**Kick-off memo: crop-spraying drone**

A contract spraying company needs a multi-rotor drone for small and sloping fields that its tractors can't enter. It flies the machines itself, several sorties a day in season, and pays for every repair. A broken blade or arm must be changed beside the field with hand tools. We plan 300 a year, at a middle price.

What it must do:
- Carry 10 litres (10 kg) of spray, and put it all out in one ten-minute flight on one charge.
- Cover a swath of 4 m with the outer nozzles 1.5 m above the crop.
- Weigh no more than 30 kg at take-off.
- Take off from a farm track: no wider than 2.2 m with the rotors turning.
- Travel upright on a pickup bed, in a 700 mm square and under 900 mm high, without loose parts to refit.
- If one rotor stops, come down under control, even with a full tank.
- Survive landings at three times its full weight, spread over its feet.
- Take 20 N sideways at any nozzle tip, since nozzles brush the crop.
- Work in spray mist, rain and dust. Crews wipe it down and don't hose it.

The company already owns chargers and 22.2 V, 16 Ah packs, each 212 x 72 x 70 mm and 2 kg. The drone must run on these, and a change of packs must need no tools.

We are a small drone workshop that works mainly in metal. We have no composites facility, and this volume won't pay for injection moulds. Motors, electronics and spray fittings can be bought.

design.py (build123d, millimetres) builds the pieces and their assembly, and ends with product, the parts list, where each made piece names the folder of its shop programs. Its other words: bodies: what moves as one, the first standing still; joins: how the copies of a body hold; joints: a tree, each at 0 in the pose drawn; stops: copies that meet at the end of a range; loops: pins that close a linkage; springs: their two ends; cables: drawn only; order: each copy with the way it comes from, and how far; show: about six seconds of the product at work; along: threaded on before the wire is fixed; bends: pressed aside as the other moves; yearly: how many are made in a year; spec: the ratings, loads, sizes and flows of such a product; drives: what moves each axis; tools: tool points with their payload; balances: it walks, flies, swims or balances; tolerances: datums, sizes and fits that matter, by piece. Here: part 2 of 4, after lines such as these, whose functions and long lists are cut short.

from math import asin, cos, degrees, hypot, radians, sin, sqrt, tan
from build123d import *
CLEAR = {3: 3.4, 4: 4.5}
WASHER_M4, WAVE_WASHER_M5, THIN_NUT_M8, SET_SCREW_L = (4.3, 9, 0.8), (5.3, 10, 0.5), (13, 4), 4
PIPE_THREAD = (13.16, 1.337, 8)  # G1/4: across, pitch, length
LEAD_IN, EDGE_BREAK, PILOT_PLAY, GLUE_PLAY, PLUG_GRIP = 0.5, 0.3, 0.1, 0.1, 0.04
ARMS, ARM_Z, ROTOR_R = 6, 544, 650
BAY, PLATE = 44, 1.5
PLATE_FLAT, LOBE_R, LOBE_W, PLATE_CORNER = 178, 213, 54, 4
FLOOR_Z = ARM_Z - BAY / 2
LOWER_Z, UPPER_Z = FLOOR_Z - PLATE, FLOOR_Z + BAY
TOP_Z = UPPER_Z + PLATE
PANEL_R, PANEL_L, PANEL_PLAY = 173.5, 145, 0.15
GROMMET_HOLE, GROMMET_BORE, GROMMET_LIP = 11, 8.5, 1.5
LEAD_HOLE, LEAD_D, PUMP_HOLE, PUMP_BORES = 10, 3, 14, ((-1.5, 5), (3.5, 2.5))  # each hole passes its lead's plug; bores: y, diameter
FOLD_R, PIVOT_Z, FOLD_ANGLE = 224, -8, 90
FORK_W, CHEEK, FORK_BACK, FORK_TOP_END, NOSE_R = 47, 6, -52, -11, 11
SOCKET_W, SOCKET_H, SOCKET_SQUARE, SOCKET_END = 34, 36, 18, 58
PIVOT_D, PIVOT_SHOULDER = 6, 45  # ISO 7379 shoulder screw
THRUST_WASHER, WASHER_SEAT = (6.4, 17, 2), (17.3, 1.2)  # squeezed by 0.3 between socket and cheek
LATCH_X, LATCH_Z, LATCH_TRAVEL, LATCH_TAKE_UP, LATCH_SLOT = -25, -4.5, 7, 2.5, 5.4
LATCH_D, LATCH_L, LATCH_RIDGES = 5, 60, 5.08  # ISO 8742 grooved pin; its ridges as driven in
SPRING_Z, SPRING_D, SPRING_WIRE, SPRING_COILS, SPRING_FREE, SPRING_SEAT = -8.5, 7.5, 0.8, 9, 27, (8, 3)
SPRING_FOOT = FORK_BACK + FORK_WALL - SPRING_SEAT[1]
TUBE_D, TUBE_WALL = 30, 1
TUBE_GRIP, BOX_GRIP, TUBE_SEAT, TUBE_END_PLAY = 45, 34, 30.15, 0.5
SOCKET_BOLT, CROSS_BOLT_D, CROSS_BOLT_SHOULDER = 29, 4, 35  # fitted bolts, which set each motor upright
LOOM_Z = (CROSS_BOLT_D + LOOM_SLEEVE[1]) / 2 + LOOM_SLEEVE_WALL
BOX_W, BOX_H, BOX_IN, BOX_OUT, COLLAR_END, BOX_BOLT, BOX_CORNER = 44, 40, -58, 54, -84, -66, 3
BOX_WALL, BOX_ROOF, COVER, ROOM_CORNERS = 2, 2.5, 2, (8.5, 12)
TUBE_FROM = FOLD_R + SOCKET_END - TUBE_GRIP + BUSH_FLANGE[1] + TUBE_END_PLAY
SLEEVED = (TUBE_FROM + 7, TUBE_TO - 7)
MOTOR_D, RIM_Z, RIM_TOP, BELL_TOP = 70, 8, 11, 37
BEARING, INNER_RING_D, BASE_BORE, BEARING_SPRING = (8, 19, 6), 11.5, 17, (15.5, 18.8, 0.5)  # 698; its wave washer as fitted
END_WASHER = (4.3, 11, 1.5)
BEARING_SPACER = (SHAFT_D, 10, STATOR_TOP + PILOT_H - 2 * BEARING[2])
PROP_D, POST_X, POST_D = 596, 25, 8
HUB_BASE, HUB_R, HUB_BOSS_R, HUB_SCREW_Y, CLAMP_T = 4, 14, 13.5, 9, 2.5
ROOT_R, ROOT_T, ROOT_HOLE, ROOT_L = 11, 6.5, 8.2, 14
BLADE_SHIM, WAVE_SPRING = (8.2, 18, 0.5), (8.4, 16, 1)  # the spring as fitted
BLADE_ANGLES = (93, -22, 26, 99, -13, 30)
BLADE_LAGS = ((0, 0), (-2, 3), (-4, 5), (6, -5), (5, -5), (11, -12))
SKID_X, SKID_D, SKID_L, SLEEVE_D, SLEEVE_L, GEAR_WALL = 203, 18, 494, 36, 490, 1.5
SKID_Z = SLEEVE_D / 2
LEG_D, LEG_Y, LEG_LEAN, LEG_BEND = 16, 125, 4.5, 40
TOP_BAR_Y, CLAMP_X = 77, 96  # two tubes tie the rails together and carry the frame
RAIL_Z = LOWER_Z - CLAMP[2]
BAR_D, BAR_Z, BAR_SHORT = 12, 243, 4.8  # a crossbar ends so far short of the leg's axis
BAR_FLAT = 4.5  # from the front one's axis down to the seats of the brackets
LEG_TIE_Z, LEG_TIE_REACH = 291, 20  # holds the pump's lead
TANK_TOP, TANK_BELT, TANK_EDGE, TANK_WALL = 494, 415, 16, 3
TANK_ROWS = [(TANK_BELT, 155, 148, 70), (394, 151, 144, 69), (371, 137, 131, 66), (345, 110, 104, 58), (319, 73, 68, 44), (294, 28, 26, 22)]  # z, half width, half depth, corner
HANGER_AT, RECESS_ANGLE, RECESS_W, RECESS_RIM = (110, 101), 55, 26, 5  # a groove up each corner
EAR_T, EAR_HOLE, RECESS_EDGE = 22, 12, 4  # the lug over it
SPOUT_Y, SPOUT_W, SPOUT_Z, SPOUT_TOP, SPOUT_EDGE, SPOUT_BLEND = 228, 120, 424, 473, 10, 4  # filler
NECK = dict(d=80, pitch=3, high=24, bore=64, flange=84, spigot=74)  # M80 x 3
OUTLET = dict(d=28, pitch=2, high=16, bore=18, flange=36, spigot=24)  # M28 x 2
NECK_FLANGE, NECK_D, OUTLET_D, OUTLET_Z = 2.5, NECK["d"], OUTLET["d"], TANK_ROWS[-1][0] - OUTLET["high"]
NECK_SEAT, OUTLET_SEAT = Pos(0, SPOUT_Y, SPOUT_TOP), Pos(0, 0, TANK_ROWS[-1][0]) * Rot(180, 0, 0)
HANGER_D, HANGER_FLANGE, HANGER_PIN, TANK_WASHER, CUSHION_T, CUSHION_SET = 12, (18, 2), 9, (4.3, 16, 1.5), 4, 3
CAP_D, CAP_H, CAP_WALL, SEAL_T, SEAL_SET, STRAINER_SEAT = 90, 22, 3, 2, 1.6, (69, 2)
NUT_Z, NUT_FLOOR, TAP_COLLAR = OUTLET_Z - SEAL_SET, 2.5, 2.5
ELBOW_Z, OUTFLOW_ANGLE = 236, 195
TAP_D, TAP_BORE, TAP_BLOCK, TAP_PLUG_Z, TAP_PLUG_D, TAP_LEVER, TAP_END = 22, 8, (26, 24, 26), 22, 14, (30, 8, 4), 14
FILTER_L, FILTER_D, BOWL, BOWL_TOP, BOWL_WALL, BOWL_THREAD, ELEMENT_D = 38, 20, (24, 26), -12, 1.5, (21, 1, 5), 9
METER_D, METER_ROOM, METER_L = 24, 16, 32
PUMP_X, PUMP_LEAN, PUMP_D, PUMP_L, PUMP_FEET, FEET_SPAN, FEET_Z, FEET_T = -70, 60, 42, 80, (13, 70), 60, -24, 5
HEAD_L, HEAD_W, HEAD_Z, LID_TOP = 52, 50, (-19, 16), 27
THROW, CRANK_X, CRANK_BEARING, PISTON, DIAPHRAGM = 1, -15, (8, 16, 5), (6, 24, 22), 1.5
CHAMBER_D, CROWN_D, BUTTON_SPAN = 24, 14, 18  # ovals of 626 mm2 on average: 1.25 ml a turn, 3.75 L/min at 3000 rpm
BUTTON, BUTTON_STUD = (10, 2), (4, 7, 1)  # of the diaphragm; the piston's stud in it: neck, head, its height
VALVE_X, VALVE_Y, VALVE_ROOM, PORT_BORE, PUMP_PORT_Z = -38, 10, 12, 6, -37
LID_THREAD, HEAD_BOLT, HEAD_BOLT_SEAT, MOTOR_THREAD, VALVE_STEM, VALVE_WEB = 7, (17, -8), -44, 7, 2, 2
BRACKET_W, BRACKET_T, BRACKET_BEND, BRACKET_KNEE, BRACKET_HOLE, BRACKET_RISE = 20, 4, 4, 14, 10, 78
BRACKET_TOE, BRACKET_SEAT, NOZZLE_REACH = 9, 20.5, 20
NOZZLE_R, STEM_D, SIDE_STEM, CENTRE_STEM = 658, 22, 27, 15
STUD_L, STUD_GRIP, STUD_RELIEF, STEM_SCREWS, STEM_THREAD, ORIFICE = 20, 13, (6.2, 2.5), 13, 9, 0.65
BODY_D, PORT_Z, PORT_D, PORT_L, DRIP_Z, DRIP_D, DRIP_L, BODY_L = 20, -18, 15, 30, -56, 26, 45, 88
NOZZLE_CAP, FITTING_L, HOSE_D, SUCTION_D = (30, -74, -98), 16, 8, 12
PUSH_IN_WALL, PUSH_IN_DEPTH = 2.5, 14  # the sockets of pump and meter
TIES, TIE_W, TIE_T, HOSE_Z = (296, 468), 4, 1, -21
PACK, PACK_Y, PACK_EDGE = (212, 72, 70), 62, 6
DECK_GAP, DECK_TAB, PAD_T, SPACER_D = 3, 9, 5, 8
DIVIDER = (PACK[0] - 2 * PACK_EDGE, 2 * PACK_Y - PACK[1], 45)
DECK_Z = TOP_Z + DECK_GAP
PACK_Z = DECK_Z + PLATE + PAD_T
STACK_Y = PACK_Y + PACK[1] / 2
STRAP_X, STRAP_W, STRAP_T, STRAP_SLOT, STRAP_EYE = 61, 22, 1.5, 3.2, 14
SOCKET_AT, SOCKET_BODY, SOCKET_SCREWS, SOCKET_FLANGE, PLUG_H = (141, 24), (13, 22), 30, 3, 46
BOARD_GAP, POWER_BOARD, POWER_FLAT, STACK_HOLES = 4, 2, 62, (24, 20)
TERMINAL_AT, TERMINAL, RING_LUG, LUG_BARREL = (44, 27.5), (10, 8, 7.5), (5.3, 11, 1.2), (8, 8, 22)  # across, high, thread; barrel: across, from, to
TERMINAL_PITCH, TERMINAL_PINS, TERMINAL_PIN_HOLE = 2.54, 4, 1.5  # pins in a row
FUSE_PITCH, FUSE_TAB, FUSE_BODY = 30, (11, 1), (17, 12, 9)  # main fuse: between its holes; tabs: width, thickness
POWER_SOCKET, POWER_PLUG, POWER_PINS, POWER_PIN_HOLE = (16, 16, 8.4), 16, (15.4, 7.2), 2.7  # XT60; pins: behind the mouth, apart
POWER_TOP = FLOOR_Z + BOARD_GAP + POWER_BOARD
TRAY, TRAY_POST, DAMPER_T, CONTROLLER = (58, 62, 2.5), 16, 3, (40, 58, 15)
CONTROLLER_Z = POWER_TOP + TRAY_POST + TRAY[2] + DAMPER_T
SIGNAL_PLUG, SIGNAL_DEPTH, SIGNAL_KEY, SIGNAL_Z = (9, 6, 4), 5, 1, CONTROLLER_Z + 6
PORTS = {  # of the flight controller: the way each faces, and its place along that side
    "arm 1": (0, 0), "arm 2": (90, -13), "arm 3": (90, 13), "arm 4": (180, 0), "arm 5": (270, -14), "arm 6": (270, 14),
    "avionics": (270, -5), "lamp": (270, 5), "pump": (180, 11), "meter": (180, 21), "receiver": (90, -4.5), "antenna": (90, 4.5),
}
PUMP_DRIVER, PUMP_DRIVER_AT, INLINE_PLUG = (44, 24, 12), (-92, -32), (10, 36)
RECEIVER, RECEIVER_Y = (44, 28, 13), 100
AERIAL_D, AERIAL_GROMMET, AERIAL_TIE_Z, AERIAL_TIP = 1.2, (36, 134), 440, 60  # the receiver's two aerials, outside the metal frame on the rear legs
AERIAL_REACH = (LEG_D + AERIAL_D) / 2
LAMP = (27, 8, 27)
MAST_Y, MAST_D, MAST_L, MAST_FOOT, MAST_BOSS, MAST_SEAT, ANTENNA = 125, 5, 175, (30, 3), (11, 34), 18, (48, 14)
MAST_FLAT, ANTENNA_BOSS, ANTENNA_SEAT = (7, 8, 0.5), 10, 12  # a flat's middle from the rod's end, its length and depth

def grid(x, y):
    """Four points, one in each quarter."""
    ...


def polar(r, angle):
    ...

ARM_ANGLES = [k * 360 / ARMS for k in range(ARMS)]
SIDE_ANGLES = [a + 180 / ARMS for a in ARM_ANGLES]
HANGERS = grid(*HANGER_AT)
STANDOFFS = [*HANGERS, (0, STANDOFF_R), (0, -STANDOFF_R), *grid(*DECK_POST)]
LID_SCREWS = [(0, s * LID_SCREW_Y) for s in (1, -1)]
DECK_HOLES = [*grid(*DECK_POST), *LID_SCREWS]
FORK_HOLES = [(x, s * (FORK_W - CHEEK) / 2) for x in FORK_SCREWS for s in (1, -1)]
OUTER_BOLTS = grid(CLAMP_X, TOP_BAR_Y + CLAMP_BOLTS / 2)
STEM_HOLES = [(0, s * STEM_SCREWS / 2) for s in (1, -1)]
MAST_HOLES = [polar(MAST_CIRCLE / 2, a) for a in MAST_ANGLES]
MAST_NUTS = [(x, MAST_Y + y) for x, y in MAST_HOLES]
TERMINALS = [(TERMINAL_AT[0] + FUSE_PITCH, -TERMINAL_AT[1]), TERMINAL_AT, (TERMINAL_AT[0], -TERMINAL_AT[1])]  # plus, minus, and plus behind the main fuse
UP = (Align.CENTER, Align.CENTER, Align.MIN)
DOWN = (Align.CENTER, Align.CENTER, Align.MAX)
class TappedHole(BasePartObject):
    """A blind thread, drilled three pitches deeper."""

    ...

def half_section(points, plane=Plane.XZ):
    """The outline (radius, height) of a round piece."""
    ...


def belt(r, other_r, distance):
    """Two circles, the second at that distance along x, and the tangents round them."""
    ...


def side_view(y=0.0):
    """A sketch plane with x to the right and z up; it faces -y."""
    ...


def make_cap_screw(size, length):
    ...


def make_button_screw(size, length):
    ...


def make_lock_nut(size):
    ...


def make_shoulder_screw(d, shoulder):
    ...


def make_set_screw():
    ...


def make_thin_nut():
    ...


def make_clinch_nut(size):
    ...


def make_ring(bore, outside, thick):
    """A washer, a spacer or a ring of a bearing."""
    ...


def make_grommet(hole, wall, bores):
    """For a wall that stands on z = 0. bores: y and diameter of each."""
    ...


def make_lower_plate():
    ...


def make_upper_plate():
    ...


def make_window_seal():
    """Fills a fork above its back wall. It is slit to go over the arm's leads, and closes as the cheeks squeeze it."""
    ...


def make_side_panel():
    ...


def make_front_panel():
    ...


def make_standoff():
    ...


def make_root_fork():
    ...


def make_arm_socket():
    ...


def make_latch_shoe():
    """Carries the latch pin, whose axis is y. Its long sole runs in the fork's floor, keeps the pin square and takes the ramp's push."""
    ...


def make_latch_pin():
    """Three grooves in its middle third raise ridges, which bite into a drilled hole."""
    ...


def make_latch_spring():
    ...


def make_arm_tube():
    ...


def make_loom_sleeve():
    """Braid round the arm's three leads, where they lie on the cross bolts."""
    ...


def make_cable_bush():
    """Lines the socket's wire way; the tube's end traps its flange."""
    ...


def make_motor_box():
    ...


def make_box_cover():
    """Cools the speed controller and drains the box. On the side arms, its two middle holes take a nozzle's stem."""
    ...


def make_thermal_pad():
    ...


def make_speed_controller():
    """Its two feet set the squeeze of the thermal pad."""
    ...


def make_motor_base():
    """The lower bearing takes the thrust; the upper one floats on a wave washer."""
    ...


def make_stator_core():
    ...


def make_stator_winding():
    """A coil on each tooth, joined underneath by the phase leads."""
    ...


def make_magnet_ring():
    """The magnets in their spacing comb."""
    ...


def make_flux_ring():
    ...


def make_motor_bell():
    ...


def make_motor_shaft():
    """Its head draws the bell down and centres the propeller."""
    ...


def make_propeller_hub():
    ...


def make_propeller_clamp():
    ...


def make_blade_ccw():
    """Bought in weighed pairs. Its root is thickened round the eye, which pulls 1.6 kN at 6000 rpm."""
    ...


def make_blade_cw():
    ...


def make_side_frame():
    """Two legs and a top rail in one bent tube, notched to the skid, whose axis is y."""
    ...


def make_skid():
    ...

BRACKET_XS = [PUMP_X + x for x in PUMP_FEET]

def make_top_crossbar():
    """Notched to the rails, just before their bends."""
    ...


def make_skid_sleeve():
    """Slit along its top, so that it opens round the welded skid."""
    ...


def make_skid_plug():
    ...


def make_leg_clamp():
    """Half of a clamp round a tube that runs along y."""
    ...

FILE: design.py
def tank_recesses(grow=0.0):
    """The pockets under the four lugs, open outward and downward."""
    with BuildPart() as p:
        with BuildSketch(Plane.XY.offset(TANK_TOP - EAR_T + grow)):
            with Locations(Pos(*HANGER_AT) * Rot(0, 0, RECESS_ANGLE)), Locations((RECESS_W, 0)):
                SlotCenterToCenter(2 * RECESS_W, RECESS_W + 2 * grow)
            mirror(about=Plane.XZ)
            mirror(about=Plane.YZ)
        extrude(amount=OUTLET_Z - TANK_TOP)
        fillet(p.edges().group_by(Axis.Z)[-1], RECESS_EDGE + grow)
    return p.part


def tank_bowl_rows(wall):
    """The bowl's sections, moved inward by a wall."""
    rows = []
    for k, (z, x, y, corner) in enumerate(TANK_ROWS):
        above, below = TANK_ROWS[max(k - 1, 0)], TANK_ROWS[min(k + 1, len(TANK_ROWS) - 1)]
        run, drop = (above[1] + above[2] - below[1] - below[2]) / 2 * (k > 0), above[0] - below[0]
        lift = wall if k == len(TANK_ROWS) - 1 else wall * run / hypot(run, drop)
        inward = (wall * hypot(run, drop) - lift * run) / drop
        rows.append((z + lift, x - inward, y - inward, corner - inward))
    return rows


def tank_body(wall=0.0):
    """The tank's outside, or with a wall the room in it."""
    _, half_x, half_y, corner = TANK_ROWS[0]
    with BuildPart() as spout:
        with BuildSketch(Plane.XY.offset(SPOUT_Z + wall)):
            with Locations((0, SPOUT_Y / 2)):
                SlotCenterToCenter(SPOUT_Y, SPOUT_W - 2 * wall, rotation=90)
        extrude(amount=SPOUT_TOP - SPOUT_Z - 2 * wall)
        fillet(spout.edges().filter_by(Plane.XY), SPOUT_EDGE - wall)
    with BuildPart() as p:
        with BuildSketch(Plane.XY.offset(TANK_BELT)):
            RectangleRounded(2 * (half_x - wall), 2 * (half_y - wall), corner - wall)
        extrude(amount=TANK_TOP - TANK_BELT - wall)
        fillet(p.edges().group_by(Axis.Z)[-1], TANK_EDGE - wall)
        for z, x, y, r in tank_bowl_rows(wall):
            with BuildSketch(Plane.XY.offset(z)):
                RectangleRounded(2 * x, 2 * y, r)
        loft()
        bowl = p.part
        add(spout.part)
        fillet(new_edges(bowl, spout.part, combined=p.part), SPOUT_BLEND + wall)
        whole, recesses = p.part, tank_recesses(wall)
        add(recesses, mode=Mode.SUBTRACT)
        fillet(new_edges(whole, recesses, combined=p.part), RECESS_RIM - wall)
        with Locations(*[(x, y, TANK_TOP) for x, y in HANGERS]):
            Cylinder(EAR_HOLE / 2 + wall, EAR_T + 1, align=DOWN, mode=Mode.SUBTRACT)
    return p.part


def make_tank():
    with BuildPart() as p:
        add(tank_body())
        add(tank_body(TANK_WALL), mode=Mode.SUBTRACT)
        for place, sizes in ((NECK_SEAT, NECK), (OUTLET_SEAT, OUTLET)):
            with Locations(place):
                Hole(sizes["spigot"] / 2, 2 * TANK_WALL)
    return p.part


def weld_neck(d, pitch, high, bore, flange, spigot):
    """A threaded neck that is spin-welded into the tank's wall, whose outside is z = 0."""
    relief, root = NECK_FLANGE + 1.5 * pitch, d / 2 - 0.7 * pitch
    with BuildPart() as p:
        revolve(half_section([
            (bore / 2, high), (root, high), (d / 2, high - 0.7 * pitch), (d / 2, relief), (root, relief), (root, NECK_FLANGE), (flange / 2, NECK_FLANGE),
            (flange / 2, 0), (spigot / 2, 0), (spigot / 2, LEAD_IN - TANK_WALL), (spigot / 2 - LEAD_IN, -TANK_WALL), (bore / 2, -TANK_WALL)]), Axis.Z)
    return p.part


def make_filler_neck():
    """The strainer's rim lies sunk in its mouth, so that the cap's seal bears on the neck."""
    with BuildPart() as p:
        add(weld_neck(**NECK))
        with Locations((0, 0, NECK["high"])):
            Hole(STRAINER_SEAT[0] / 2, STRAINER_SEAT[1])
    return p.part


def make_outlet_neck():
    return weld_neck(**OUTLET)


HANGER_H = LOWER_Z - TANK_TOP
HANGER_LOWER = [(HANGER_PIN / 2 - LEAD_IN, -EAR_T), (HANGER_PIN / 2, LEAD_IN - EAR_T), (HANGER_PIN / 2, CUSHION_SET), (HANGER_FLANGE[0] / 2, CUSHION_SET)]
HANGER_UPPER = [(HANGER_D / 2, HANGER_H), (HANGER_D / 2, CUSHION_SET + HANGER_FLANGE[1]), (HANGER_FLANGE[0] / 2, CUSHION_SET + HANGER_FLANGE[1])]


def make_tank_hanger():
    """Passes through a lug with play, so that the bolt clamps metal; a cushion takes up the lug's height."""
    with BuildPart() as p:
        revolve(half_section([(CLEAR[4] / 2, -EAR_T), *HANGER_LOWER, *HANGER_UPPER[::-1], (CLEAR[4] / 2, HANGER_H)]), Axis.Z)
    return p.part


def make_tank_cap():
    """z = 0 is the inside of its top."""
    with BuildPart() as p:
        with Locations((0, 0, CAP_WALL)):
            Cylinder(CAP_D / 2, CAP_H, align=DOWN)
        fillet(p.edges().sort_by(Axis.Z)[-1], 2)
        with PolarLocations(CAP_D / 2 + 1, 18):
            Cylinder(3, 2 * CAP_H, mode=Mode.SUBTRACT)
        Cylinder(NECK_D / 2, CAP_H, align=DOWN, mode=Mode.SUBTRACT)
        Cylinder(7, CAP_WALL + 3, align=UP)
        Hole(0.75)
    return p.part


def make_cap_seal():
    return make_ring(NECK["bore"], NECK_D - 2 * EDGE_BREAK, SEAL_T)


def make_outlet_seal():
    return make_ring(OUTLET["bore"], OUTLET_D - 2 * EDGE_BREAK, SEAL_T)


def make_strainer():
    """The windows in its floor and side carry a mesh"""
    rim, basket = STRAINER_SEAT[0] / 2 - 0.5, NECK["bore"] / 2 - 0.5
    with BuildPart() as p:
        revolve(half_section([(0, -50), (basket - 6, -50), (basket, 0), (rim, 0), (rim, STRAINER_SEAT[1]), (basket - 1, STRAINER_SEAT[1]), (basket - 7, -49), (0, -49)]), Axis.Z)
        with Locations((0, 0, -50)), PolarLocations(17, 10):
            Box(14, 4, 4, mode=Mode.SUBTRACT)
        with Locations((0, 0, -24)), PolarLocations(basket, 8):
            Box(20, 14, 40, mode=Mode.SUBTRACT)
    return p.part


def make_outlet_nut():
    """The union nut, which draws the tap's collar against a seal on z = 0."""
    with BuildPart() as p:
        with BuildSketch(Plane.XY.offset(-TAP_COLLAR - NUT_FLOOR)):
            RegularPolygon(16, 8, major_radius=False)
        extrude(amount=17)
        with Locations((0, 0, -TAP_COLLAR)):
            Cylinder(OUTLET_D / 2, 17, align=UP, mode=Mode.SUBTRACT)
        Hole((TAP_D + PILOT_PLAY) / 2)
    return p.part


def make_tap_body():
    """An elbow; the lever meets the ends of the rim on its face."""
    top, along_x, face = NUT_Z - ELBOW_Z, (0, 90, 0), side_view(-TAP_BLOCK[1] / 2)
    with BuildPart() as p:
        with Locations((0, 0, top)):
            Cylinder(TAP_D / 2, top + TAP_D / 2, align=DOWN)
            Cylinder(OUTLET_D / 2 - EDGE_BREAK, TAP_COLLAR, align=DOWN)
        with Locations(Rot(*along_x)):
            Cylinder(FILTER_D / 2, TAP_END, align=UP)
            Cylinder(PIPE_THREAD[0] / 2, TAP_END + PIPE_THREAD[2], align=UP)
        with Locations((0, 0, TAP_PLUG_Z)):
            Box(*TAP_BLOCK)
            Cylinder(TAP_PLUG_D / 2, 2 * TAP_BLOCK[1], rotation=(90, 0, 0), mode=Mode.SUBTRACT)
        with BuildSketch(face), Locations((0, TAP_PLUG_Z)):
            Circle(TAP_BLOCK[0] / 2 - 0.5)
            Circle(TAP_PLUG_D / 2 + 2.5, mode=Mode.SUBTRACT)
            with Locations((-TAP_LEVER[1] / 2, TAP_LEVER[1] / 2)):
                Rectangle(TAP_BLOCK[0], TAP_BLOCK[2], align=(Align.MIN, Align.MAX), mode=Mode.SUBTRACT)
        extrude(amount=TAP_LEVER[2])
        with Locations((0, 0, -TAP_BORE / 2)):
            Cylinder(TAP_BORE / 2, 2 * top, align=UP, mode=Mode.SUBTRACT)
        with Locations(Rot(*along_x)):
            Cylinder(PORT_BORE / 2, 2 * TAP_D, align=UP, mode=Mode.SUBTRACT)
    return p.part


def make_tap_plug():
    """Drawn open, with its lever down; its axis is y."""
    half, (long, wide, thick) = (TAP_BLOCK[1] + PILOT_PLAY) / 2, TAP_LEVER
    with BuildPart() as p:
        Cylinder((TAP_PLUG_D - PLUG_GRIP) / 2, 2 * half, rotation=(90, 0, 0))
        Cylinder(TAP_BORE / 2, 2 * TAP_PLUG_D, mode=Mode.SUBTRACT)
        with BuildSketch(side_view(half)):
            Circle(TAP_PLUG_D / 2 + 1)
        extrude(amount=-1.5)
        with BuildSketch(side_view(-half)):
            Circle(TAP_PLUG_D / 2 + 2)
            Rectangle(wide, long, align=(Align.CENTER, Align.MAX))
        extrude(amount=thick)
    return p.part


def make_line_filter():
    """Liquid comes in at -x, goes down into the bowl and up through the element, whose windows carry a mesh"""
    element, inlet = BOWL[1] - BOWL_WALL - 2, -(BOWL[0] / 2 - BOWL_WALL + ELEMENT_D / 2) / 2
    with BuildPart() as p:
        Cylinder(FILTER_D / 2, FILTER_L, rotation=(0, 90, 0))
        with Locations((0, 0, BOWL_TOP)):
            Cylinder(BOWL[0] / 2, FILTER_D / 2 - BOWL_TOP + 1, align=UP)
            Cylinder(ELEMENT_D / 2, element, align=DOWN)
        with Locations((0, 0, BOWL_TOP - element / 2)):
            Box(5, 2 * ELEMENT_D, element - 4, mode=Mode.SUBTRACT)
        with Locations((0, 0, BOWL_TOP)):
            Cylinder(BOWL_THREAD[0] / 2, BOWL_THREAD[2], align=DOWN)
        with Locations((0, 0, PORT_BORE / 2 + 1)):
            Cylinder(PORT_BORE / 2, element - BOWL_TOP + 2, align=DOWN, mode=Mode.SUBTRACT)
            with Locations((inlet, 0)):
                Cylinder(2.3, PORT_BORE + BOWL_THREAD[2] - BOWL_TOP, align=DOWN, mode=Mode.SUBTRACT)
        for side, reach in ((-1, FILTER_L / 2 + inlet), (1, FILTER_L / 2)):
            with Locations(Pos(side * FILTER_L / 2, 0, 0) * Rot(0, side * 90, 0)):
                CounterBoreHole(PORT_BORE / 2, PIPE_THREAD[0] / 2, PIPE_THREAD[2] + 0.5, reach)
    return p.part


def make_filter_bowl():
    """It screws off by hand once the tap is shut."""
    with BuildPart() as p:
        Cylinder(BOWL[0] / 2, BOWL[1], align=DOWN)
        fillet(p.edges().sort_by(Axis.Z)[0], BOWL_WALL)
        Cylinder(BOWL[0] / 2 - BOWL_WALL, BOWL[1] - BOWL_WALL, align=DOWN, mode=Mode.SUBTRACT)
    return p.part


def push_in(hose, length):
    """A socket that grips and seals a hose by its outside; its mouth is z = 0."""
    with BuildPart() as p:
        Cylinder(hose / 2 + PUSH_IN_WALL, length, align=DOWN)
        CounterBoreHole(PORT_BORE / 2, hose / 2, PUSH_IN_DEPTH)
    return p.part


def make_flow_meter():
    """A turbine meter; the flow runs along z from its shoulder."""
    with BuildPart() as p:
        Cylinder(PIPE_THREAD[0] / 2, PIPE_THREAD[2], align=DOWN)
        Cylinder(METER_D / 2, METER_ROOM, align=UP)
        with Locations((0, 0, METER_L)):
            add(push_in(SUCTION_D, METER_L - METER_ROOM))
        Hole(PORT_BORE / 2)
    return p.part


# ---- Pump, a bought unit
LID_HOLES = [(x, s * (HEAD_W / 2 - 4)) for x in (4 - HEAD_L, -27, -4) for s in (1, -1)]
HEAD_BOLTS = [Pos(0, s * HEAD_BOLT[0], HEAD_BOLT[1]) * Rot(0, -90, 0) for s in (1, -1)]
VALVE_SEATS = [Pos(VALVE_X, VALVE_Y, HEAD_Z[1] - 6), Pos(VALVE_X, -VALVE_Y, HEAD_Z[1] - 3) * Rot(180, 0, 0)]


def make_pump_motor():
    with BuildPart() as p:
        revolve(half_section([(0, 0), (0, 22.5), (7, 22.5), (7, PUMP_D / 2), (PUMP_L - 7, PUMP_D / 2), (PUMP_L - 7, 22.5), (PUMP_L - 2, 22.5), (PUMP_L, 19), (PUMP_L, 0)], Plane.XY), Axis.X)
        with BuildSketch(Plane.XY.offset(FEET_Z)):
            with Locations(*[(x, 0) for x in PUMP_FEET]):
                SlotCenterToCenter(FEET_SPAN, 13, rotation=90)
                with GridLocations(0, FEET_SPAN, 1, 2):
                    Circle(CLEAR[4] / 2, mode=Mode.SUBTRACT)
        extrude(amount=FEET_T)
        revolve(half_section([(0, 0), (0, 2.53), (12, 2.53), (12, 14), (70, 14), (70, 2.53), (77, 2.53), (77, 0)], Plane.XY), Axis.X, mode=Mode.SUBTRACT)
        with Locations(*HEAD_BOLTS):
            Cylinder(3 / 2, MOTOR_THREAD, align=DOWN, mode=Mode.SUBTRACT)
    return p.part


def make_pump_rotor():
    """Armature, commutator, shaft and eccentric."""
    with BuildPart() as p:
        revolve(half_section([(CRANK_X, 0), (CRANK_X, 2.5), (12.2, 2.5), (12.2, 5), (17, 5), (17, 13.4), (56, 13.4), (56, 5), (69.8, 5), (69.8, 2.5), (76, 2.5), (76, 0)], Plane.XY), Axis.X)
        with Locations((CRANK_X, THROW, 0)):
            Cylinder(CRANK_BEARING[0] / 2, CRANK_BEARING[2], rotation=(0, 90, 0))
    return p.part


def oval(width, z, x=0.0):
    """Round the diaphragm's two buttons."""
    with BuildSketch(Plane.XY.offset(z)) as s:
        with Locations((x, 0)):
            SlotCenterToCenter(BUTTON_SPAN, width, rotation=90)
    return s.sketch


def button_studs():
    """Two headed studs on the piston's crown, which is z = 0. The diaphragm's buttons are moulded round them."""
    neck, head, high = BUTTON_STUD
    with BuildPart() as p:
        with GridLocations(0, BUTTON_SPAN, 1, 2):
            Cylinder(neck / 2, DIAPHRAGM, align=UP)
            with Locations((0, 0, DIAPHRAGM)):
                Cylinder(head / 2, high, align=UP)
    return p.part


def make_pump_piston():
    """The block that the eccentric's bearing strokes."""
    with BuildPart() as p:
        Box(*PISTON)
        Box(*PISTON[:2], HEAD_Z[1], align=UP)
        extrude(oval(CROWN_D, HEAD_Z[1]), -2)
        with Locations((0, 0, HEAD_Z[1])):
            add(button_studs())
        with BuildSketch(Plane.YZ):
            SlotCenterToCenter(2 * THROW + 1, CRANK_BEARING[1] + 0.06)
        extrude(amount=PISTON[0], both=True, mode=Mode.SUBTRACT)
    return p.part


def head_plan(z):
    with BuildSketch(Plane.XY.offset(z)) as s:
        RectangleRounded(HEAD_L, HEAD_W, 5, align=(Align.MAX, Align.CENTER))
    return s.sketch


def make_pump_head():
    """Inlet at +y, outlet at -y."""
    with BuildPart() as p:
        extrude(head_plan(HEAD_Z[0]), HEAD_Z[1] - HEAD_Z[0])
        for y, hose in ((VALVE_Y, SUCTION_D), (-VALVE_Y, HOSE_D)):
            with Locations(Pos(VALVE_X, y, PUMP_PORT_Z) * Rot(180, 0, 0)):
                add(push_in(hose, HEAD_Z[0] - PUMP_PORT_Z))
                Hole(PORT_BORE / 2, HEAD_Z[1] - PUMP_PORT_Z)
        with Locations(*VALVE_SEATS):
            Cylinder(VALVE_ROOM / 2, 6, align=UP, mode=Mode.SUBTRACT)
            Box(PORT_BORE + 1, VALVE_STEM + 1, VALVE_WEB, align=DOWN)
            Cylinder(VALVE_STEM / 2, VALVE_WEB, align=DOWN, mode=Mode.SUBTRACT)
        with Locations(*[(x, y, HEAD_Z[1]) for x, y in LID_HOLES]):
            TappedHole(3, LID_THREAD)
        with Locations(*HEAD_BOLTS), Locations((0, 0, HEAD_L)):
            CounterBoreHole(CLEAR[3] / 2, 3.1, HEAD_L + HEAD_BOLT_SEAT, HEAD_L)
        with Locations((CRANK_X, 0, HEAD_Z[1])):
            Box(PISTON[0] + 0.2, PISTON[1] + 0.2, HEAD_Z[1] + PISTON[2] / 2 + 2 * THROW, align=DOWN, mode=Mode.SUBTRACT)
        extrude(oval(CHAMBER_D, HEAD_Z[1], CRANK_X), -4, mode=Mode.SUBTRACT)
        with Locations(Rot(0, -90, 0)):
            Cylinder(5, -CRANK_X, align=UP, mode=Mode.SUBTRACT)
    return p.part


def make_pump_valve():
    """A rubber umbrella; its seat is z = 0."""
    with BuildPart() as p:
        revolve(half_section([(0, -VALVE_WEB - 1), (VALVE_STEM / 2 + 0.5, -VALVE_WEB), (VALVE_STEM / 2, -VALVE_WEB), (VALVE_STEM / 2, 0), (4.5, 0), (4.5, 0.6), (1.5, 1.8), (0, 1.8)]), Axis.Z)
    return p.part


def make_pump_diaphragm():
    with BuildPart() as p:
        extrude(head_plan(HEAD_Z[1]), DIAPHRAGM)
        with Locations((CRANK_X, 0, HEAD_Z[1])):
            with GridLocations(0, BUTTON_SPAN, 1, 2):
                Cylinder(BUTTON[0] / 2, DIAPHRAGM + BUTTON[1], align=UP)
            add(button_studs(), mode=Mode.SUBTRACT)
        with Locations((VALVE_X, 0, HEAD_Z[1])), GridLocations(0, 2 * VALVE_Y, 1, 2):
            Hole(VALVE_ROOM / 2)
        with Locations(*[(x, y, HEAD_Z[1]) for x, y in LID_HOLES]):
            Hole(CLEAR[3] / 2)
    return p.part


def make_pump_lid():
    under = HEAD_Z[1] + DIAPHRAGM
    with BuildPart() as p:
        extrude(head_plan(under), LID_TOP - under)
        fillet(p.edges().group_by(Axis.Z)[-1], 1)
        with BuildSketch(Plane.XY.offset(under)):
            with Locations((CRANK_X, 0)):
                SlotCenterToCenter(BUTTON_SPAN, CHAMBER_D, rotation=90)
            with Locations((VALVE_X, 0)):
                SlotCenterToCenter(2 * VALVE_Y, VALVE_ROOM, rotation=90)
                Rectangle(CRANK_X - VALVE_X, 8, align=(Align.MIN, Align.CENTER))
        extrude(amount=3.5, mode=Mode.SUBTRACT)
        with Locations(*[(x, y, LID_TOP) for x, y in LID_HOLES]):
            Hole(CLEAR[3] / 2)
    return p.part


def make_pressure_switch():
    with BuildPart() as p:
        with BuildSketch(side_view()):
            Polygon((-HEAD_L - 18, 6), (-HEAD_L, 6), (-HEAD_L, LID_TOP), (-20, LID_TOP), (-20, LID_TOP + 8), (-HEAD_L - 18, LID_TOP + 8), align=None)
        extrude(amount=11, both=True)
        with Locations((-HEAD_L - 10, 0, 18)):
            Box(14, 38, 14)
    return p.part


def bracket(toe):
    """A strap that is screwed under the crossbar at the origin, and rises behind it to the pump's feet."""
    knee, rise = Vector(BRACKET_KNEE, 0), Vector(*polar(BRACKET_RISE, PUMP_LEAN))
    heel, back = knee + Vector(BRACKET_T * tan(radians(PUMP_LEAN / 2)), -BRACKET_T), Vector(*polar(BRACKET_T, PUMP_LEAN - 90))
    with BuildPart() as p:
        with BuildSketch(Plane.YZ) as s:
            Polygon((-toe, 0), (-toe, -BRACKET_T), heel, knee + rise + back, knee + rise, knee, align=None)
            fillet(s.vertices().sort_by_distance(heel)[0], BRACKET_BEND + BRACKET_T)
            fillet(s.vertices().sort_by_distance(knee)[0], BRACKET_BEND)
        extrude(amount=BRACKET_W / 2, both=True)
        Hole(CLEAR[4] / 2, BRACKET_T)
        with Locations(Pos(0, BRACKET_KNEE, 0) * Rot(PUMP_LEAN, 0, 0)), Locations((0, BRACKET_HOLE), (0, BRACKET_HOLE + FEET_SPAN)):
            Hole(CLEAR[4] / 2, BRACKET_T)
    return p.part


def make_pump_bracket():
    return bracket(BRACKET_TOE)


def make_nozzle_bracket():
    with BuildPart() as p:
        add(bracket(NOZZLE_REACH + STEM_D / 2))
        with Locations((0, -NOZZLE_REACH)), Locations(*STEM_HOLES):
            Hole(CLEAR[3] / 2, BRACKET_T)
    return p.part


# ---- Nozzles
def stem_side(length):
    """The outline of a stem from the tip of its M8 stud; its top is z = 0."""
    return [(3.2, -length - STUD_L), (4, 0.8 - length - STUD_L), (4, -length), (STEM_D / 2 - LEAD_IN, -length), (STEM_D / 2, LEAD_IN - length), (STEM_D / 2, 0)]


def stem(length):
    """Two screws keep it from turning. The nozzle is aimed on the stud, and held by a lock nut."""
    with BuildPart() as p:
        revolve(half_section([(0, -length - STUD_L), *stem_side(length), (0, 0)]), Axis.Z)
        with Locations((0, 0, -length)):
            Cylinder(8 / 2, STUD_RELIEF[1], align=DOWN, mode=Mode.SUBTRACT)
            Cylinder(STUD_RELIEF[0] / 2, STUD_RELIEF[1], align=DOWN)
        with Locations(*STEM_HOLES):
            TappedHole(3, STEM_THREAD)
    return p.part


def make_side_stem():
    return stem(SIDE_STEM)


def make_centre_stem():
    return stem(CENTRE_STEM)


def nozzle_body(ports):
    """Liquid comes in at the ports, runs down to the anti-drip valve at -x, and back to the tip."""
    with BuildPart() as p:
        Cylinder(BODY_D / 2, BODY_L, align=DOWN)
        with Locations((0, 0, PORT_Z)):
            Cylinder(PORT_D / 2, 2 * PORT_L, rotation=(0, 90, 0))
            with Locations(*[Rot(0, 0, a) * Rot(0, 90, 0) for a in ports]):
                Cylinder(PORT_D / 2, PORT_L, align=UP)
                Cylinder(2.5, PORT_L, align=UP, mode=Mode.SUBTRACT)
        with Locations(Pos(0, 0, DRIP_Z) * Rot(0, -90, 0)):
            Cylinder(DRIP_D / 2 - 3.5, DRIP_L - 12, align=UP)
            with Locations((4.5, 0), (-4.5, 0)):
                Cylinder(2, DRIP_L, align=UP, mode=Mode.SUBTRACT)
        with Locations((0, 0, PORT_Z + 2)):
            Cylinder(2.5, PORT_Z - DRIP_Z - 1, align=DOWN, mode=Mode.SUBTRACT)
        with Locations((0, 0, DRIP_Z - 3)):
            Cylinder(2.5, BODY_L, align=DOWN, mode=Mode.SUBTRACT)
        Cylinder(4, STUD_GRIP + 1.5, align=DOWN, mode=Mode.SUBTRACT)
    return p.part


CENTRE_PORTS, SIDE_PORT = (180, 0, 90), 180


def make_centre_nozzle():
    return nozzle_body(CENTRE_PORTS)


def make_side_nozzle():
    return nozzle_body([SIDE_PORT])


def make_drip_valve():
    """The knurled cap that holds the valve's diaphragm and spring; its axis is z."""
    with BuildPart() as p:
        with Locations((0, 0, DRIP_L)):
            Cylinder(DRIP_D / 2, 22, align=DOWN)
            fillet(p.edges().sort_by(Axis.Z)[-1], 2)
            with PolarLocations(DRIP_D / 2 + 0.5, 10):
                Cylinder(1.5, 22, align=DOWN, mode=Mode.SUBTRACT)
        Cylinder(DRIP_D / 2 - 3.5, DRIP_L - 12, align=UP, mode=Mode.SUBTRACT)
        Cylinder(7, DRIP_L - 10, align=UP, mode=Mode.SUBTRACT)
    return p.part


def make_nozzle_cap():
    across, top, bottom = NOZZLE_CAP
    with BuildPart() as p:
        revolve(half_section([(BODY_D / 2, top), (across / 2 - 2, top), (across / 2 - 2, bottom + 8), (8, bottom), (4.5, bottom), (4.5, -BODY_L - 2), (BODY_D / 2, -BODY_L - 2)]), Axis.Z)
        with Locations((0, 0, top)), PolarLocations(across / 2 - 1, 2):
            Box(5, 4, 14, align=DOWN)
    return p.part


def make_nozzle_tip():
    bottom = NOZZLE_CAP[2] - 1
    with BuildPart() as p:
        revolve(half_section([(2, -BODY_L), (7.5, -BODY_L), (7.5, -BODY_L - 2), (4.5, -BODY_L - 2), (4.5, bottom), (ORIFICE / 2, bottom), (ORIFICE / 2, bottom + 2), (2, bottom + 4)]), Axis.Z)
        with Locations((0, 0, bottom)):
            Box(10, 1, 1, rotation=(45, 0, 0), mode=Mode.SUBTRACT)
    return p.part


def make_hose_fitting():
    """Push-in, for 8 mm hose."""
    with BuildPart() as p:
        with BuildSketch():
            RegularPolygon(6.5, 6, major_radius=False)
        extrude(amount=5)
        Cylinder(6.3, FITTING_L, align=UP)
        with Locations((0, 0, FITTING_L)):
            CounterBoreHole(2.5, HOSE_D / 2, 10)
    return p.part


def cable_tie(d, other_d, distance):
    """Round a tube on x and what hangs at that distance under it."""
    with BuildPart() as p:
        with BuildSketch(Plane.YZ):
            add(belt(d / 2 + TIE_T, other_d / 2 + TIE_T, distance), rotation=-90)
            with Locations((0, d / 2 + 2)):
                Rectangle(5, 4)
            add(belt(d / 2, other_d / 2, distance), rotation=-90, mode=Mode.SUBTRACT)
        extrude(amount=TIE_W / 2, both=True)
    return p.part


def make_hose_tie():
    return cable_tie(TUBE_D, HOSE_D + 2, -HOSE_Z)


def make_lead_tie():
    return cable_tie(LEG_D, PUMP_BORES[0][1] + 1, LEG_TIE_REACH)


def make_aerial_tie():
    return cable_tie(LEG_D, AERIAL_D, AERIAL_REACH)


def make_inline_plug():
    """Both halves of a sealed plug; the lead runs along z."""
    across, long = INLINE_PLUG
    with BuildPart() as p:
        Cylinder(across / 2 - 1, long)
        Cylinder(across / 2, long / 2)
    return p.part


# ---- Packs
def make_battery_deck():
    with BuildPart() as p:
        with BuildSketch() as s:
            Rectangle(PACK[0] + 4, 2 * STACK_Y)
            with GridLocations(2 * STRAP_X, 0, 2, 1):
                Rectangle(STRAP_W + 14, 2 * (STACK_Y + DECK_TAB))
            fillet(s.vertices(), PLATE_CORNER)
            with Locations(*grid(STRAP_X, STACK_Y + STRAP_SLOT / 2)):
                SlotCenterToCenter(STRAP_W + 1, STRAP_SLOT, mode=Mode.SUBTRACT)
            with Locations(*DECK_HOLES):
                Circle(CLEAR[4] / 2, mode=Mode.SUBTRACT)
        extrude(amount=PLATE)
    return p.part


def make_battery_pad():
    """Its holes leave the deck's screws free."""
    with BuildPart() as p:
        with BuildSketch():
            RectangleRounded(*PACK[:2], PACK_EDGE)
            with Locations(*[(x, y - PACK_Y) for x, y in DECK_HOLES if y > 0]):
                Circle(SPACER_D / 2, mode=Mode.SUBTRACT)
        extrude(amount=PAD_T)
    return p.part


def make_battery_divider():
    """The straps draw the packs against it"""
    with BuildPart() as p:
        Box(*DIVIDER)
    return p.part


def make_battery():
    with BuildPart() as p:
        Box(*PACK, align=UP)
        fillet(p.edges(), PACK_EDGE)
    return p.part


def make_battery_strap():
    """Over both packs; each end makes an eye round a tab of the deck, whose underside is z = 0."""
    high, band, tab = PACK_Z + PACK[2] - DECK_Z, STACK_Y + STRAP_T, STACK_Y + DECK_TAB
    with BuildPart() as p:
        with BuildSketch(Plane.YZ) as outside:
            Rectangle(2 * band, high + STRAP_T, align=(Align.CENTER, Align.MIN))
            fillet(outside.vertices().group_by(Axis.Y)[-1], PACK_EDGE + STRAP_T)
        extrude(amount=STRAP_W / 2, both=True)
        with BuildSketch(Plane.YZ):
            Polygon((STACK_Y, -STRAP_T), (tab + STRAP_T, -STRAP_T), (tab + STRAP_T, PLATE + STRAP_T), (band, STRAP_EYE), (STACK_Y, STRAP_EYE), align=None)
            Polygon((band, 0), (tab, 0), (tab, PLATE + 1), (band, STRAP_EYE - 2 * STRAP_T), align=None, mode=Mode.SUBTRACT)
            mirror(about=Plane.YZ)
        extrude(amount=STRAP_W / 2, both=True)
        with BuildSketch(Plane.YZ) as inside:
            Rectangle(2 * STACK_Y, high, align=(Align.CENTER, Align.MIN))
            fillet(inside.vertices().group_by(Axis.Y)[-1], PACK_EDGE)
        extrude(amount=STRAP_W, both=True, mode=Mode.SUBTRACT)
        with Locations((0, 0, high + STRAP_T)):
            Box(STRAP_W, 2 * PACK_Y, STRAP_T, align=UP)
    return p.part


def make_battery_socket():
    """Its flange lies on z = 0."""
    with BuildPart() as p:
        with BuildSketch():
            RectangleRounded(SOCKET_BODY[0] + 3, SOCKET_SCREWS + 8, 4)
            with GridLocations(0, SOCKET_SCREWS, 1, 2):
                Circle(CLEAR[3] / 2, mode=Mode.SUBTRACT)
        extrude(amount=SOCKET_FLANGE)
        with BuildSketch():
            RectangleRounded(*SOCKET_BODY, 2)
        extrude(amount=-12)
        with Locations((0, 0, SOCKET_FLANGE)):
            Box(SOCKET_BODY[0] - 4, SOCKET_BODY[1] - 4, 11, align=DOWN, mode=Mode.SUBTRACT)
    return p.part


def make_battery_plug():
    with BuildPart() as p:
        with BuildSketch():
            SlotOverall(SOCKET_BODY[1], SOCKET_BODY[0], rotation=90)
        extrude(amount=PLUG_H)
        with Locations((0, 0, 14)), GridLocations(SOCKET_BODY[0], 0, 2, 1), Locations((0, 0, 0), (0, 0, 5), (0, 0, 10)):
            Box(1.6, 12, 2, mode=Mode.SUBTRACT)
        Box(SOCKET_BODY[0] - 4 + PLUG_GRIP, SOCKET_BODY[1] - 4 + PLUG_GRIP, 10, align=DOWN)
    return p.part


def make_balance_plug():
    """In its grip, on the lead of a pack."""
    with BuildPart() as p:
        Box(22, 7, 24, align=UP)
        fillet(p.edges().filter_by(Axis.Y), 2)
        Box(18, 4, 5, align=DOWN)
    return p.part


# ---- Avionics
def power_board_sketch():
    with BuildSketch() as s:
        RegularPolygon(POWER_FLAT, ARMS, major_radius=False, rotation=SIDE_ANGLES[0])
        fillet(s.vertices(), 6)
        with Locations((TERMINAL_AT[0] + FUSE_PITCH / 2, -TERMINAL_AT[1])):  # a tongue under the main fuse
            RectangleRounded(FUSE_PITCH + TERMINAL[0] + 4, TERMINAL[0] + 4, 2)
    return s.sketch


def make_distribution_board():
    with BuildPart() as p:
        extrude(power_board_sketch(), POWER_BOARD)
        with Locations(*grid(*STACK_HOLES)):
            Hole(1.6)
        with PolarLocations(POWER_FLAT - POWER_PINS[0], ARMS), GridLocations(0, POWER_PINS[1], 1, 2):
            Hole(POWER_PIN_HOLE / 2)
        with Locations(*TERMINALS), GridLocations(TERMINAL_PITCH, TERMINAL_PITCH, TERMINAL_PINS, TERMINAL_PINS):
            Hole(TERMINAL_PIN_HOLE / 2)
    return p.part


def make_main_terminal():
    """A brass block on sixteen solder pins, which are left off"""
    across, high, thread_l = TERMINAL
    with BuildPart() as p:
        Box(across, across, high, align=UP)
        with Locations((0, 0, high)):
            Cylinder(5 / 2, thread_l, align=DOWN, mode=Mode.SUBTRACT)
    return p.part

def make_main_fuse():
    """Its tabs lie on two terminals, whose tops are z = 0."""
    wide, thick = FUSE_TAB
    with BuildPart() as p:
        with BuildSketch():
            Rectangle(FUSE_PITCH + wide, wide)
            with GridLocations(FUSE_PITCH, 0, 2, 1):
                Circle(RING_LUG[0] / 2, mode=Mode.SUBTRACT)
        extrude(amount=thick)
        Box(*FUSE_BODY)
    return p.part


def make_ring_lug():
    """Crimped on an 8 AWG lead, which leaves along x."""
    (hole, ring, thick), (barrel, start, end) = RING_LUG, LUG_BARREL
    with BuildPart() as p:
        with BuildSketch():
            Circle(ring / 2)
            Rectangle(start + 2, barrel - 1, align=(Align.MIN, Align.CENTER))
            Circle(hole / 2, mode=Mode.SUBTRACT)
        extrude(amount=thick)
        with BuildSketch(Plane.YZ.offset(start)), Locations((0, barrel / 2 + 0.2)):
            Circle(barrel / 2)
        extrude(amount=end - start)
    return p.part


def make_power_socket():
    """Its mouth is x = 0, at the board's edge."""
    long, wide, high = POWER_SOCKET
    with BuildPart() as p:
        Box(long, wide, high, align=(Align.MAX, Align.CENTER, Align.MIN))
        with Locations((0, 0, high / 2)):
            Box(7, wide - 2, high - 2, align=(Align.MAX, Align.CENTER, Align.CENTER), mode=Mode.SUBTRACT)
    return p.part


def make_power_plug():
    _, wide, high = POWER_SOCKET
    with BuildPart() as p, Locations((0, 0, high / 2)):
        Box(POWER_PLUG, wide, high, align=(Align.MIN, Align.CENTER, Align.CENTER))
        chamfer(p.edges().filter_by(Axis.X).group_by(Axis.Y)[-1], 2)
        Box(6.5, wide - 2 + PLUG_GRIP, high - 2 + PLUG_GRIP, align=(Align.MAX, Align.CENTER, Align.CENTER))
    return p.part


def make_controller_tray():
    with BuildPart() as p:
        with BuildSketch():
            RectangleRounded(*TRAY[:2], PLATE_CORNER)
        extrude(amount=TRAY[2])
        with Locations(*grid(*STACK_HOLES)):
            Hole(CLEAR[3] / 2)
    return p.part


def make_damping_pad():
    with BuildPart() as p:
        with BuildSketch():
            RectangleRounded(CONTROLLER[0] - 4, CONTROLLER[1] - 6, 3)
        extrude(amount=DAMPER_T)
    return p.part


def cased_unit(long, wide, high):
    with BuildPart() as p:
        with BuildSketch():
            RectangleRounded(long, wide, 3)
        extrude(amount=high)
        chamfer(p.edges().group_by(Axis.Z)[-1], 1)
    return p.part


def port_mouth(name):
    """In the flight controller's frame, with x out of the socket."""
    angle, along = PORTS[name]
    return Rot(0, 0, angle) * Pos(CONTROLLER[angle // 90 % 2] / 2, along, SIGNAL_Z - CONTROLLER_Z)


def signal_plug(grip):
    """Two cut corners key it."""
    long, wide, high = SIGNAL_PLUG
    with BuildPart() as p:
        with BuildSketch(Plane.YZ.offset(-SIGNAL_DEPTH)) as s:
            Rectangle(wide + grip, high + grip)
            chamfer(s.vertices().group_by(Axis.Y)[0], SIGNAL_KEY)
        extrude(amount=long)
    return p.part


def make_signal_plug():
    return signal_plug(PLUG_GRIP)


def make_flight_controller():
    with BuildPart() as p:
        add(cased_unit(*CONTROLLER))
        with Locations(*map(port_mouth, PORTS)):
            add(signal_plug(0), mode=Mode.SUBTRACT)
    return p.part


def make_receiver():
    return cased_unit(*RECEIVER)


def make_pump_controller():
    return cased_unit(*PUMP_DRIVER)


def make_status_lamp():
    return cased_unit(LAMP[0], LAMP[2], LAMP[1])


MAST_FOOT_SIDE = [
    (MAST_BOSS[0] / 2 - 1, MAST_BOSS[1]), (MAST_BOSS[0] / 2, MAST_BOSS[1] - 1), (MAST_BOSS[0] / 2, MAST_FOOT[1] + 2), (MAST_BOSS[0] / 2 + 2, MAST_FOOT[1]),
    (MAST_FOOT[0] / 2, MAST_FOOT[1]), (MAST_FOOT[0] / 2, 0),
]
FOOT_SCREW_Z, ANTENNA_SCREW_Z = MAST_BOSS[1] - MAST_SEAT + MAST_FLAT[0], ANTENNA_SEAT - ANTENNA_BOSS - MAST_FLAT[0]
MAST_FLATS = (MAST_FLAT[0], MAST_L - MAST_FLAT[0])


def make_mast_foot():
    with BuildPart() as p:
        revolve(half_section([(0, MAST_BOSS[1]), *MAST_FOOT_SIDE, (0, 0)]), Axis.Z)
        with Locations((0, 0, MAST_BOSS[1])):
            Cylinder((MAST_D + GLUE_PLAY) / 2, MAST_SEAT, align=DOWN, mode=Mode.SUBTRACT)
        with Locations(Pos(0, 0, FOOT_SCREW_Z) * Rot(-90, 0, 0)):
            Cylinder(3 / 2, MAST_BOSS[0], align=UP, mode=Mode.SUBTRACT)
        with Locations(*MAST_HOLES):
            Hole(CLEAR[3] / 2)
    return p.part


def make_mast():
    """Set screws on its two flats give the compass its heading."""
    with BuildPart() as p:
        Cylinder(MAST_D / 2, MAST_L, align=UP)
        with Locations(*[(0, MAST_D - MAST_FLAT[2], z) for z in MAST_FLATS]):
            Box(2 * MAST_D, MAST_D, MAST_FLAT[1], mode=Mode.SUBTRACT)
    return p.part


def make_antenna():
    """z = 0 is its underside; its set screw points aft."""
    with BuildPart() as p:
        Cylinder(ANTENNA[0] / 2, ANTENNA[1], align=UP)
        fillet(p.edges().sort_by(Axis.Z)[-1], 8)
        with Locations((0, 0, -ANTENNA_BOSS)):
            Cylinder(MAST_BOSS[0] / 2, ANTENNA_BOSS, align=UP)
            Cylinder((MAST_D + GLUE_PLAY) / 2, ANTENNA_SEAT, align=UP, mode=Mode.SUBTRACT)
        with Locations(Pos(0, 0, ANTENNA_SCREW_Z) * Rot(-90, 0, 0)):
            Cylinder(3 / 2, MAST_BOSS[0], align=UP, mode=Mode.SUBTRACT)
    return p.part


# ---- Where things stand
FLIP, TO_Y, FROM_Y = Rot(180, 0, 0), Rot(-90, 0, 0), Rot(90, 0, 0)  # z turned to -z, +y and -y
AXES = [Rot(0, 0, a) * Pos(0, 0, ARM_Z) for a in ARM_ANGLES]
FOLDS = [axis * Pos(FOLD_R, 0, 0) for axis in AXES]
BOXES = [axis * Pos(ROTOR_R, 0, 0) for axis in AXES]
MOTORS = [box * Pos(0, 0, BOX_H / 2) for box in BOXES]
ROTORS = [motor * Rot(0, 0, turn - a) for motor, turn, a in zip(MOTORS, BLADE_ANGLES, ARM_ANGLES)]
HUBS = [rotor * Pos(0, 0, BELL_TOP) for rotor in ROTORS]
POSTS = [[hub * Rot(0, 0, a) * Pos(POST_X, 0, 0) * Rot(0, 0, lag) for a, lag in zip((0, 180), lags)] for hub, lags in zip(HUBS, BLADE_LAGS)]
BLADE_Z = HUB_BASE + BLADE_SHIM[2] + ROOT_T / 2
PANELS = [Rot(0, 0, a) * Pos(PANEL_R, 0, ARM_Z) * Plane.YZ.location for a in SIDE_ANGLES]
FRONT = 4
SKIDS = [Pos(s * SKID_X, 0, SKID_Z) * Rot(0, -s * LEG_LEAN, 0) for s in (1, -1)]
BRACKETS = [Pos(x, -LEG_Y, BAR_Z - BAR_FLAT) for x in BRACKET_XS]
PUMP = Pos(PUMP_X, BRACKET_KNEE - LEG_Y, BAR_Z - BAR_FLAT) * Rot(PUMP_LEAN, 0, 0) * Pos(0, BRACKET_HOLE + FEET_SPAN / 2, -FEET_Z)
PUMP_BOLTS = [PUMP * Pos(x, s * FEET_SPAN / 2, FEET_Z) for x in PUMP_FEET for s in (1, -1)]
SPRAY_ARMS = (0, 3)
STEMS = [*(AXES[k] * Pos(NOZZLE_R, 0, -BOX_H / 2) for k in SPRAY_ARMS), BRACKETS[1] * Pos(0, -NOZZLE_REACH, -BRACKET_T)]
NOZZLES = [place * Pos(0, 0, STUD_GRIP - STUD_L - length) for place, length in zip(STEMS, (SIDE_STEM, SIDE_STEM, CENTRE_STEM))]
FITTINGS = [nozzle * Pos(0, 0, PORT_Z) * Rot(0, 0, a) * Rot(0, 90, 0) * Pos(0, 0, PORT_L) for nozzle, ports in zip(NOZZLES, ([SIDE_PORT], [SIDE_PORT], CENTRE_PORTS)) for a in ports]
POWER_PLACES = [Rot(0, 0, a) * Pos(POWER_FLAT, 0, POWER_TOP) for a in ARM_ANGLES]
PORT_AT = {name: Pos(0, 0, CONTROLLER_Z) * port_mouth(name) for name in PORTS}
MOUTH = NECK_SEAT * Pos(0, 0, NECK["high"])
MAST_Z = TOP_Z + MAST_BOSS[1] - MAST_SEAT
ANTENNA_Z = MAST_Z + MAST_L + ANTENNA_BOSS - ANTENNA_SEAT
CLAMPS = [Pos(x, y, RAIL_Z) * Rot(0, 0, 90) for x, y in grid(CLAMP_X, TOP_BAR_Y)]
CROSS_BOLTS = [*(fold * Pos(SOCKET_BOLT, 0, 0) for fold in FOLDS), *(box * Pos(BOX_BOLT, 0, 0) for box in BOXES)]
CROSS_BOLT_HEAD = SOCKET_W / 2 + WASHER_M4[2]
OUTFLOW = Pos(0, 0, ELBOW_Z) * Rot(0, 0, OUTFLOW_ANGLE)
TAP, FILTER = OUTFLOW * Pos(0, 0, TAP_PLUG_Z), OUTFLOW * Pos(TAP_END + FILTER_L / 2, 0, 0)
METER = FILTER * Pos(FILTER_L / 2, 0, 0) * Rot(0, 90, 0)
TERMINAL_SEATS = [Pos(x, y, POWER_TOP + TERMINAL[1] + t) for (x, y), t in zip(TERMINALS, (FUSE_TAB[1] + RING_LUG[2], RING_LUG[2], FUSE_TAB[1]))]  # of the washers
LUGS = [TERMINAL_SEATS[0] * FLIP, TERMINAL_SEATS[1] * Pos(0, 0, -RING_LUG[2])]  # the first is turned over, to lie level with its lead
LEG_TIE = SKIDS[1] * Pos(0, -LEG_Y, (LEG_TIE_Z - SKID_Z) / cos(radians(LEG_LEAN))) * Rot(0, -90, 0)
AERIAL_TIES = [skid * Pos(0, LEG_Y, (AERIAL_TIE_Z - SKID_Z) / cos(radians(LEG_LEAN))) * Rot(0, 0, 90) * Rot(0, -90, 0) for skid in SKIDS]
INLINE = Pos(-154, -98, 342) * Rot(-30, 0, 0)


def at(points, z):
    return [Pos(x, y, z) for x, y in points]


if __name__ == "__main__":
    m3x8, m3x10, m3x16, m3x30, m5x8 = (make_button_screw(*size) for size in ((3, 8), (3, 10), (3, 16), (3, 30), (5, 8)))
    m4x10, m4x12, m4x16, m4x30 = (make_button_screw(4, length) for length in (10, 12, 16, 30))
    cap3x10, cap3x20, cap3x50, cap4x12, cap4x60 = (make_cap_screw(*size) for size in ((3, 10), (3, 20), (3, 50), (4, 12), (4, 60)))
    pivot, cross_bolt = make_shoulder_screw(PIVOT_D, PIVOT_SHOULDER), make_shoulder_screw(CROSS_BOLT_D, CROSS_BOLT_SHOULDER)
    clinch3, clinch4, thin_nut, set_screw = make_clinch_nut(3), make_clinch_nut(4), make_thin_nut(), make_set_screw()
    nut3, nut4, nut5 = (make_lock_nut(size) for size in (3, 4, 5))
    grommet, lead_grommet = make_grommet(GROMMET_HOLE, BOX_ROOF, [(0, GROMMET_BORE)]), make_grommet(LEAD_HOLE, PLATE, [(0, LEAD_D)])
    thrust_washer, end_washer, blade_shim, wave_spring, tank_washer = (make_ring(*size) for size in (THRUST_WASHER, END_WASHER, BLADE_SHIM, WAVE_SPRING, TANK_WASHER))
    bolt_washer, lug_washer, bearing_spacer, bearing_spring = (make_ring(*size) for size in (WASHER_M4, WAVE_WASHER_M5, BEARING_SPACER, BEARING_SPRING))
    inner_ring, outer_ring = make_ring(BEARING[0], INNER_RING_D, BEARING[2]), make_ring(INNER_RING_D + 0.1, *BEARING[1:])
    board_spacer, tray_post, deck_spacer = make_ring(3.2, 6, BOARD_GAP), make_ring(3.2, 6, TRAY_POST), make_ring(4.2, SPACER_D, DECK_GAP)
    cushion, bush, window_seal, loom_sleeve = make_ring(HANGER_PIN, HANGER_FLANGE[0], CUSHION_T), make_cable_bush(), make_window_seal(), make_loom_sleeve()
    side_panel, standoff, fork, socket, shoe = make_side_panel(), make_standoff(), make_root_fork(), make_arm_socket(), make_latch_shoe()
    latch_pin, latch_spring, tube, box, cover = make_latch_pin(), make_latch_spring(), make_arm_tube(), make_motor_box(), make_box_cover()
    thermal_pad, esc, base, core, winding = make_thermal_pad(), make_speed_controller(), make_motor_base(), make_stator_core(), make_stator_winding()
    magnets, flux_ring, bell, shaft = make_magnet_ring(), make_flux_ring(), make_motor_bell(), make_motor_shaft()
    hub, hub_clamp, blade_cw, blade_ccw = make_propeller_hub(), make_propeller_clamp(), make_blade_cw(), make_blade_ccw()
    side_frame, skid, sleeve, skid_plug, leg_clamp = make_side_frame(), make_skid(), make_skid_sleeve(), make_skid_plug(), make_leg_clamp()
    hanger, valve, side_stem, side_nozzle = make_tank_hanger(), make_pump_valve(), make_side_stem(), make_side_nozzle()
    drip_valve, nozzle_cap, nozzle_tip, fitting, tie = make_drip_valve(), make_nozzle_cap(), make_nozzle_tip(), make_hose_fitting(), make_hose_tie()
    battery_pad, battery, strap, battery_socket, battery_plug = make_battery_pad(), make_battery(), make_battery_strap(), make_battery_socket(), make_battery_plug()
    balance_plug, power_socket, power_plug = make_balance_plug(), make_power_socket(), make_power_plug()
    controller_plug, terminal, ring_lug, top_crossbar = make_signal_plug(), make_main_terminal(), make_ring_lug(), make_top_crossbar()
    aerial_grommet, aerial_tie = make_grommet(LEAD_HOLE, PLATE, [(0, AERIAL_D)]), make_aerial_tie()

    assembly = Compound(children=[
        Pos(0, 0, LOWER_Z) * make_lower_plate(),  # Lower plate-1
        *[place * FLIP * clinch3 for place in at(grid(*STACK_HOLES), LOWER_Z) + at(MAST_NUTS, UPPER_Z)],  # Clinch nut
        *[place * clinch4 for place in at(OUTER_BOLTS, FLOOR_Z)],  # Large clinch nut
        *[place * FLIP * clinch4 for place in at(LID_SCREWS, UPPER_Z)],  # Large clinch nut
        Pos(0, 0, UPPER_Z) * make_upper_plate(),  # Upper plate-1
        *[place * side_panel for k, place in enumerate(PANELS) if k != FRONT],  # Side panel
        PANELS[FRONT] * make_front_panel(),  # Front panel-1
        *[place * standoff for place in at(STANDOFFS, FLOOR_Z)],  # Standoff
        *[place * FLIP * m4x10 for place in at(STANDOFFS[4:6], LOWER_Z)],  # Standoff screw
        *[place * m4x10 for place in at(STANDOFFS[:6], TOP_Z)],  # Standoff screw
        *[fold * fork for fold in FOLDS],  # Root fork
        *[fold * place * FLIP * m3x8 for fold in FOLDS for place in at(FORK_HOLES, -BAY / 2 - PLATE)],  # Fork screw
        *[fold * place * m3x8 for fold in FOLDS for place in at(FORK_HOLES, BAY / 2 + PLATE)],  # Fork screw
        *[fold * Plane.YZ.offset(FORK_BACK).location * window_seal for fold in FOLDS],  # Window seal
        *[fold * Pos(LATCH_X, 0, LATCH_Z) * shoe for fold in FOLDS],  # Latch shoe
        *[fold * Pos(LATCH_X, -LATCH_L / 2, LATCH_Z) * TO_Y * latch_pin for fold in FOLDS],  # Latch pin
        *[fold * Pos(SPRING_FOOT, 0, SPRING_Z) * Rot(0, 90, 0) * latch_spring for fold in FOLDS],  # Latch spring
        *[fold * Pos(0, FORK_W / 2, PIVOT_Z) * TO_Y * pivot for fold in FOLDS],  # Fold pivot
        *[fold * Pos(0, -FORK_W / 2, PIVOT_Z) * FROM_Y * nut5 for fold in FOLDS],  # Pivot nut
        *[fold * socket for fold in FOLDS],  # Arm socket
        *[fold * Pos(0, 0, PIVOT_Z) * way * Pos(0, 0, SOCKET_W / 2 - WASHER_SEAT[1]) * thrust_washer for fold in FOLDS for way in (TO_Y, FROM_Y)],  # Thrust washer
        *[fold * Pos(SOCKET_END - TUBE_GRIP, 0, 0) * Rot(0, 90, 0) * bush for fold in FOLDS],  # Cable bush
        *[axis * Pos(TUBE_FROM, 0, 0) * tube for axis in AXES],  # Arm tube
        *[axis * Pos(SLEEVED[0], 0, LOOM_Z) * loom_sleeve for axis in AXES],  # Loom sleeve
        *[place * Pos(0, SOCKET_W / 2, 0) * TO_Y * bolt_washer for place in CROSS_BOLTS],  # Bolt washer
